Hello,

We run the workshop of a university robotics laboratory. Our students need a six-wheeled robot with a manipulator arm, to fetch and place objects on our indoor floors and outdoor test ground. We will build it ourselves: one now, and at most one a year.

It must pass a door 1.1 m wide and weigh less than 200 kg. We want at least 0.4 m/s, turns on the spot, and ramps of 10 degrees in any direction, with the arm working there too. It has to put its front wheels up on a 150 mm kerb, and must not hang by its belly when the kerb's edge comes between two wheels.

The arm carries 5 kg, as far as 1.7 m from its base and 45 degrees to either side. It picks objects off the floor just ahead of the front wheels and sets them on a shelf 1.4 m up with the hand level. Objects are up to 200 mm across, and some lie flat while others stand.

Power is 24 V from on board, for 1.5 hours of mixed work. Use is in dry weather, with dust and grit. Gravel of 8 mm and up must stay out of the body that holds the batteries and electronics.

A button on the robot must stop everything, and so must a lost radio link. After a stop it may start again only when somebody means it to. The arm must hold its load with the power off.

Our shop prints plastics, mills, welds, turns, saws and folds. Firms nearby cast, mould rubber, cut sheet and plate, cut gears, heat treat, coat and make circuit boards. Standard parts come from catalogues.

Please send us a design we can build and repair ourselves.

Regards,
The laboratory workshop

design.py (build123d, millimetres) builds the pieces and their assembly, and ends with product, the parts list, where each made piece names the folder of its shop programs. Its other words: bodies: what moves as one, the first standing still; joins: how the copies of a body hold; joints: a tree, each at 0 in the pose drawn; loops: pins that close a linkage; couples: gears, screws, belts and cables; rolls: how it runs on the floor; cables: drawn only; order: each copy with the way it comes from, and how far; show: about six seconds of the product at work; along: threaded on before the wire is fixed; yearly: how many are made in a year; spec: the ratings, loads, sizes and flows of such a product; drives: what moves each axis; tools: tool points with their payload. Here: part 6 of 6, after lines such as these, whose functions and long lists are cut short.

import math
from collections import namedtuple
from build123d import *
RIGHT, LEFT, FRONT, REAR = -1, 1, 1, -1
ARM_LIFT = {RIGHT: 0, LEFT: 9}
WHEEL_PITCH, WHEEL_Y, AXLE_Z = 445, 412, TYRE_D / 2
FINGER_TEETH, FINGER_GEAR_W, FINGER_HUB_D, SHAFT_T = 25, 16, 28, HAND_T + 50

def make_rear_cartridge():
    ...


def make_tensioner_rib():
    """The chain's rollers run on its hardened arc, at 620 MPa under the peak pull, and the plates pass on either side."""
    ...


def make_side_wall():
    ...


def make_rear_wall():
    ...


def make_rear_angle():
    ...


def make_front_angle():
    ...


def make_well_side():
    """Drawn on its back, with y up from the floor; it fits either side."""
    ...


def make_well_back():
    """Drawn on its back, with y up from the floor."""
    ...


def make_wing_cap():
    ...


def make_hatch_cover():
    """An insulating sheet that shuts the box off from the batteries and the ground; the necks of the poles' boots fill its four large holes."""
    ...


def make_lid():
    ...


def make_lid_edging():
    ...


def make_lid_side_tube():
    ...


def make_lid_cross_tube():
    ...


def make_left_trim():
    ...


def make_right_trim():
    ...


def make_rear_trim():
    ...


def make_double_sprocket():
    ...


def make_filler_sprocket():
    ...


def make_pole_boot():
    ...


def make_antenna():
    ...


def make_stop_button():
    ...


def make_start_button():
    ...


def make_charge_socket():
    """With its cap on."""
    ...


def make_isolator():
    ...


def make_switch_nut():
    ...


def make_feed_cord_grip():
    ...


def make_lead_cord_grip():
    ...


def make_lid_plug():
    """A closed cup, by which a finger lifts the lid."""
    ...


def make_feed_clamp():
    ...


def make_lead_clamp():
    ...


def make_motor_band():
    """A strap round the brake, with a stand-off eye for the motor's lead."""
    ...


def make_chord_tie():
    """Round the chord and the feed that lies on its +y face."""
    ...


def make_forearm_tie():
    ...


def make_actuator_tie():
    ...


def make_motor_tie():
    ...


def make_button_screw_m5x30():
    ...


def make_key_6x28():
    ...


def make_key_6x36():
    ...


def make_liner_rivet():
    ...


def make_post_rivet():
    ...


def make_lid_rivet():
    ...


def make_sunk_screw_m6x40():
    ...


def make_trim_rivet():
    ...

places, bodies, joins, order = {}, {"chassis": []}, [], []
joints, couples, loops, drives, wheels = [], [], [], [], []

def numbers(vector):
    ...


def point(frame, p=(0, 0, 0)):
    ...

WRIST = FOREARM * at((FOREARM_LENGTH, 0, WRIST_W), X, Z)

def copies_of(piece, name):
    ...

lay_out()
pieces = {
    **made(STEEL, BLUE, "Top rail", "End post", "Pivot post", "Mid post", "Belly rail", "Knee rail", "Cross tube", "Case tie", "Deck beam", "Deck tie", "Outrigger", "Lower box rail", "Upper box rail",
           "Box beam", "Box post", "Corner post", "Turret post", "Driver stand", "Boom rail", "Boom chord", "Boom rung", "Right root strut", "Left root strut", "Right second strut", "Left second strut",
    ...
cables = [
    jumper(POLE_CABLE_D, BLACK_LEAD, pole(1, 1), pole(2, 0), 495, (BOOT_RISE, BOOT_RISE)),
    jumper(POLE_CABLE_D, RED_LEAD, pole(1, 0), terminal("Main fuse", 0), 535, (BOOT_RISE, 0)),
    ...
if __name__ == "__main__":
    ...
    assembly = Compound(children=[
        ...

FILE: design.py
        *copies_of(make_side_wall(), "Side wall"),  # Side wall
        *copies_of(make_rear_wall(), "Rear wall"),  # Rear wall
        *copies_of(make_charge_socket(), "Charge socket"),  # Charge socket
        *copies_of(make_switch_nut(), "Switch nut"),  # Switch nut
        *copies_of(make_isolator(), "Isolator"),  # Isolator
        *copies_of(make_stop_button(), "Stop button"),  # Stop button
        *copies_of(make_start_button(), "Start button"),  # Start button
        *copies_of(make_rear_angle(), "Rear angle"),  # Rear angle
        *copies_of(make_front_angle(), "Front angle"),  # Front angle
        *copies_of(make_trim_rivet(), "Trim rivet"),  # Trim rivet
        *copies_of(make_lid(), "Lid"),  # Lid
        *copies_of(make_lid_side_tube(), "Lid side tube"),  # Lid side tube
        *copies_of(make_lid_cross_tube(), "Lid cross tube"),  # Lid cross tube
        *copies_of(make_left_trim(), "Left trim"),  # Left trim
        *copies_of(make_right_trim(), "Right trim"),  # Right trim
        *copies_of(make_rear_trim(), "Rear trim"),  # Rear trim
        *copies_of(make_lid_edging(), "Lid edging"),  # Lid edging
        *copies_of(make_lid_rivet(), "Lid rivet"),  # Lid rivet
        *copies_of(make_button_screw_m5x30(), "Button screw M5x30"),  # Button screw M5x30
        *copies_of(make_sunk_screw_m6x40(), "Sunk screw M6x40"),  # Sunk screw M6x40
        *copies_of(make_rear_cartridge(), "Rear cartridge"),  # Rear cartridge
        *copies_of(make_key_6x28(), "Key 6x28"),  # Key 6x28
        *copies_of(make_key_6x36(), "Key 6x36"),  # Key 6x36
        *copies_of(make_double_sprocket(), "Double sprocket"),  # Double sprocket
        *copies_of(make_filler_sprocket(), "Filler sprocket"),  # Filler sprocket
        *copies_of(make_tensioner_rib(), "Tensioner rib"),  # Tensioner rib
        *copies_of(make_well_side(), "Well side"),  # Well side
        *copies_of(make_well_back(), "Well back"),  # Well back
        *copies_of(make_wing_cap(), "Wing cap"),  # Wing cap
        *copies_of(make_lead_cord_grip(), "Lead cord grip"),  # Lead cord grip
        *copies_of(make_feed_cord_grip(), "Feed cord grip"),  # Feed cord grip
        *copies_of(make_pole_boot(), "Pole boot"),  # Pole boot
        *copies_of(make_hatch_cover(), "Hatch cover"),  # Hatch cover
        *copies_of(make_feed_clamp(), "Feed clamp"),  # Feed clamp
        *copies_of(make_lead_clamp(), "Lead clamp"),  # Lead clamp
        *copies_of(make_motor_band(), "Motor band"),  # Motor band
        *copies_of(make_lid_plug(), "Lid plug"),  # Lid plug
        *copies_of(make_antenna(), "Antenna"),  # Antenna
        *copies_of(make_liner_rivet(), "Liner rivet"),  # Liner rivet
        *copies_of(make_post_rivet(), "Post rivet"),  # Post rivet
        *copies_of(make_chord_tie(), "Chord tie"),  # Chord tie
        *copies_of(make_forearm_tie(), "Forearm tie"),  # Forearm tie
        *copies_of(make_actuator_tie(), "Actuator tie"),  # Actuator tie
        *copies_of(make_motor_tie(), "Motor tie"),  # Motor tie
    ])

# Stability. With a front wheel down, 5 kg at full reach leaves the centre of mass 450 behind the front axle. With both front arms up the rover stands on its
# middle axle: the computer, which reads every joint, then keeps the tool within 750 ahead of that axle and the speed under 0.25 m/s, and lifts the second arm
# only once the tool is there. With 5 kg the centre of mass then lies 75 or more behind the axle, and the weight that holds the rover is 1.5 times what tips it.
DRIVE = 400
product = {
    "name": "Six-wheeled rover with a truss arm",
    "yearly": 1,
    "pieces": pieces,
    "bodies": bodies,
    "joins": joins,
    "joints": joints,
    "loops": loops,
    "couples": couples,
    "drives": drives,
    "rolls": {"along": [1, 0, 0], "wheels": wheels},
    "tools": [{"on": "Palm-1", "at": numbers(point(WRIST, (0, 0, SHAFT_T + 270))), "payload_kg": 5}],
    "cables": cables,
    "order": order,
    "show": [
        {"move": {"roll": DRIVE, "left front wheel": round(math.degrees(DRIVE / AXLE_Z)), "left lift": -ARM_LIFT[LEFT]}, "seconds": 1.1},
        {"move": {"shoulder": -3, "grip": 8}, "seconds": 0.4},
        {"move": {"grip": -17}, "seconds": 0.5},
        {"move": {"shoulder": 28, "elbow": 30, "wrist roll": 90}, "seconds": 1},
        {"move": {"slew": 45, "shoulder": 8, "wrist roll": 0}, "seconds": 0.9},
        {"move": {"grip": 8}, "seconds": 0.3},
        {"move": {"slew": 0, "shoulder": 25, "elbow": -20}, "seconds": 0.9},
        {"move": {"right lift": 25, "left lift": 25 - ARM_LIFT[LEFT]}, "seconds": 0.7},
        {"move": {"right lift": 0, "left lift": -ARM_LIFT[LEFT]}, "seconds": 0.5},
    ],
    "spec": {"grams": 152000, "volts": 24, "run_hours": 1.5, "loads": [{"on": "Palm-1", "newtons": 50, "way": [0, 0, -1]}]},
}
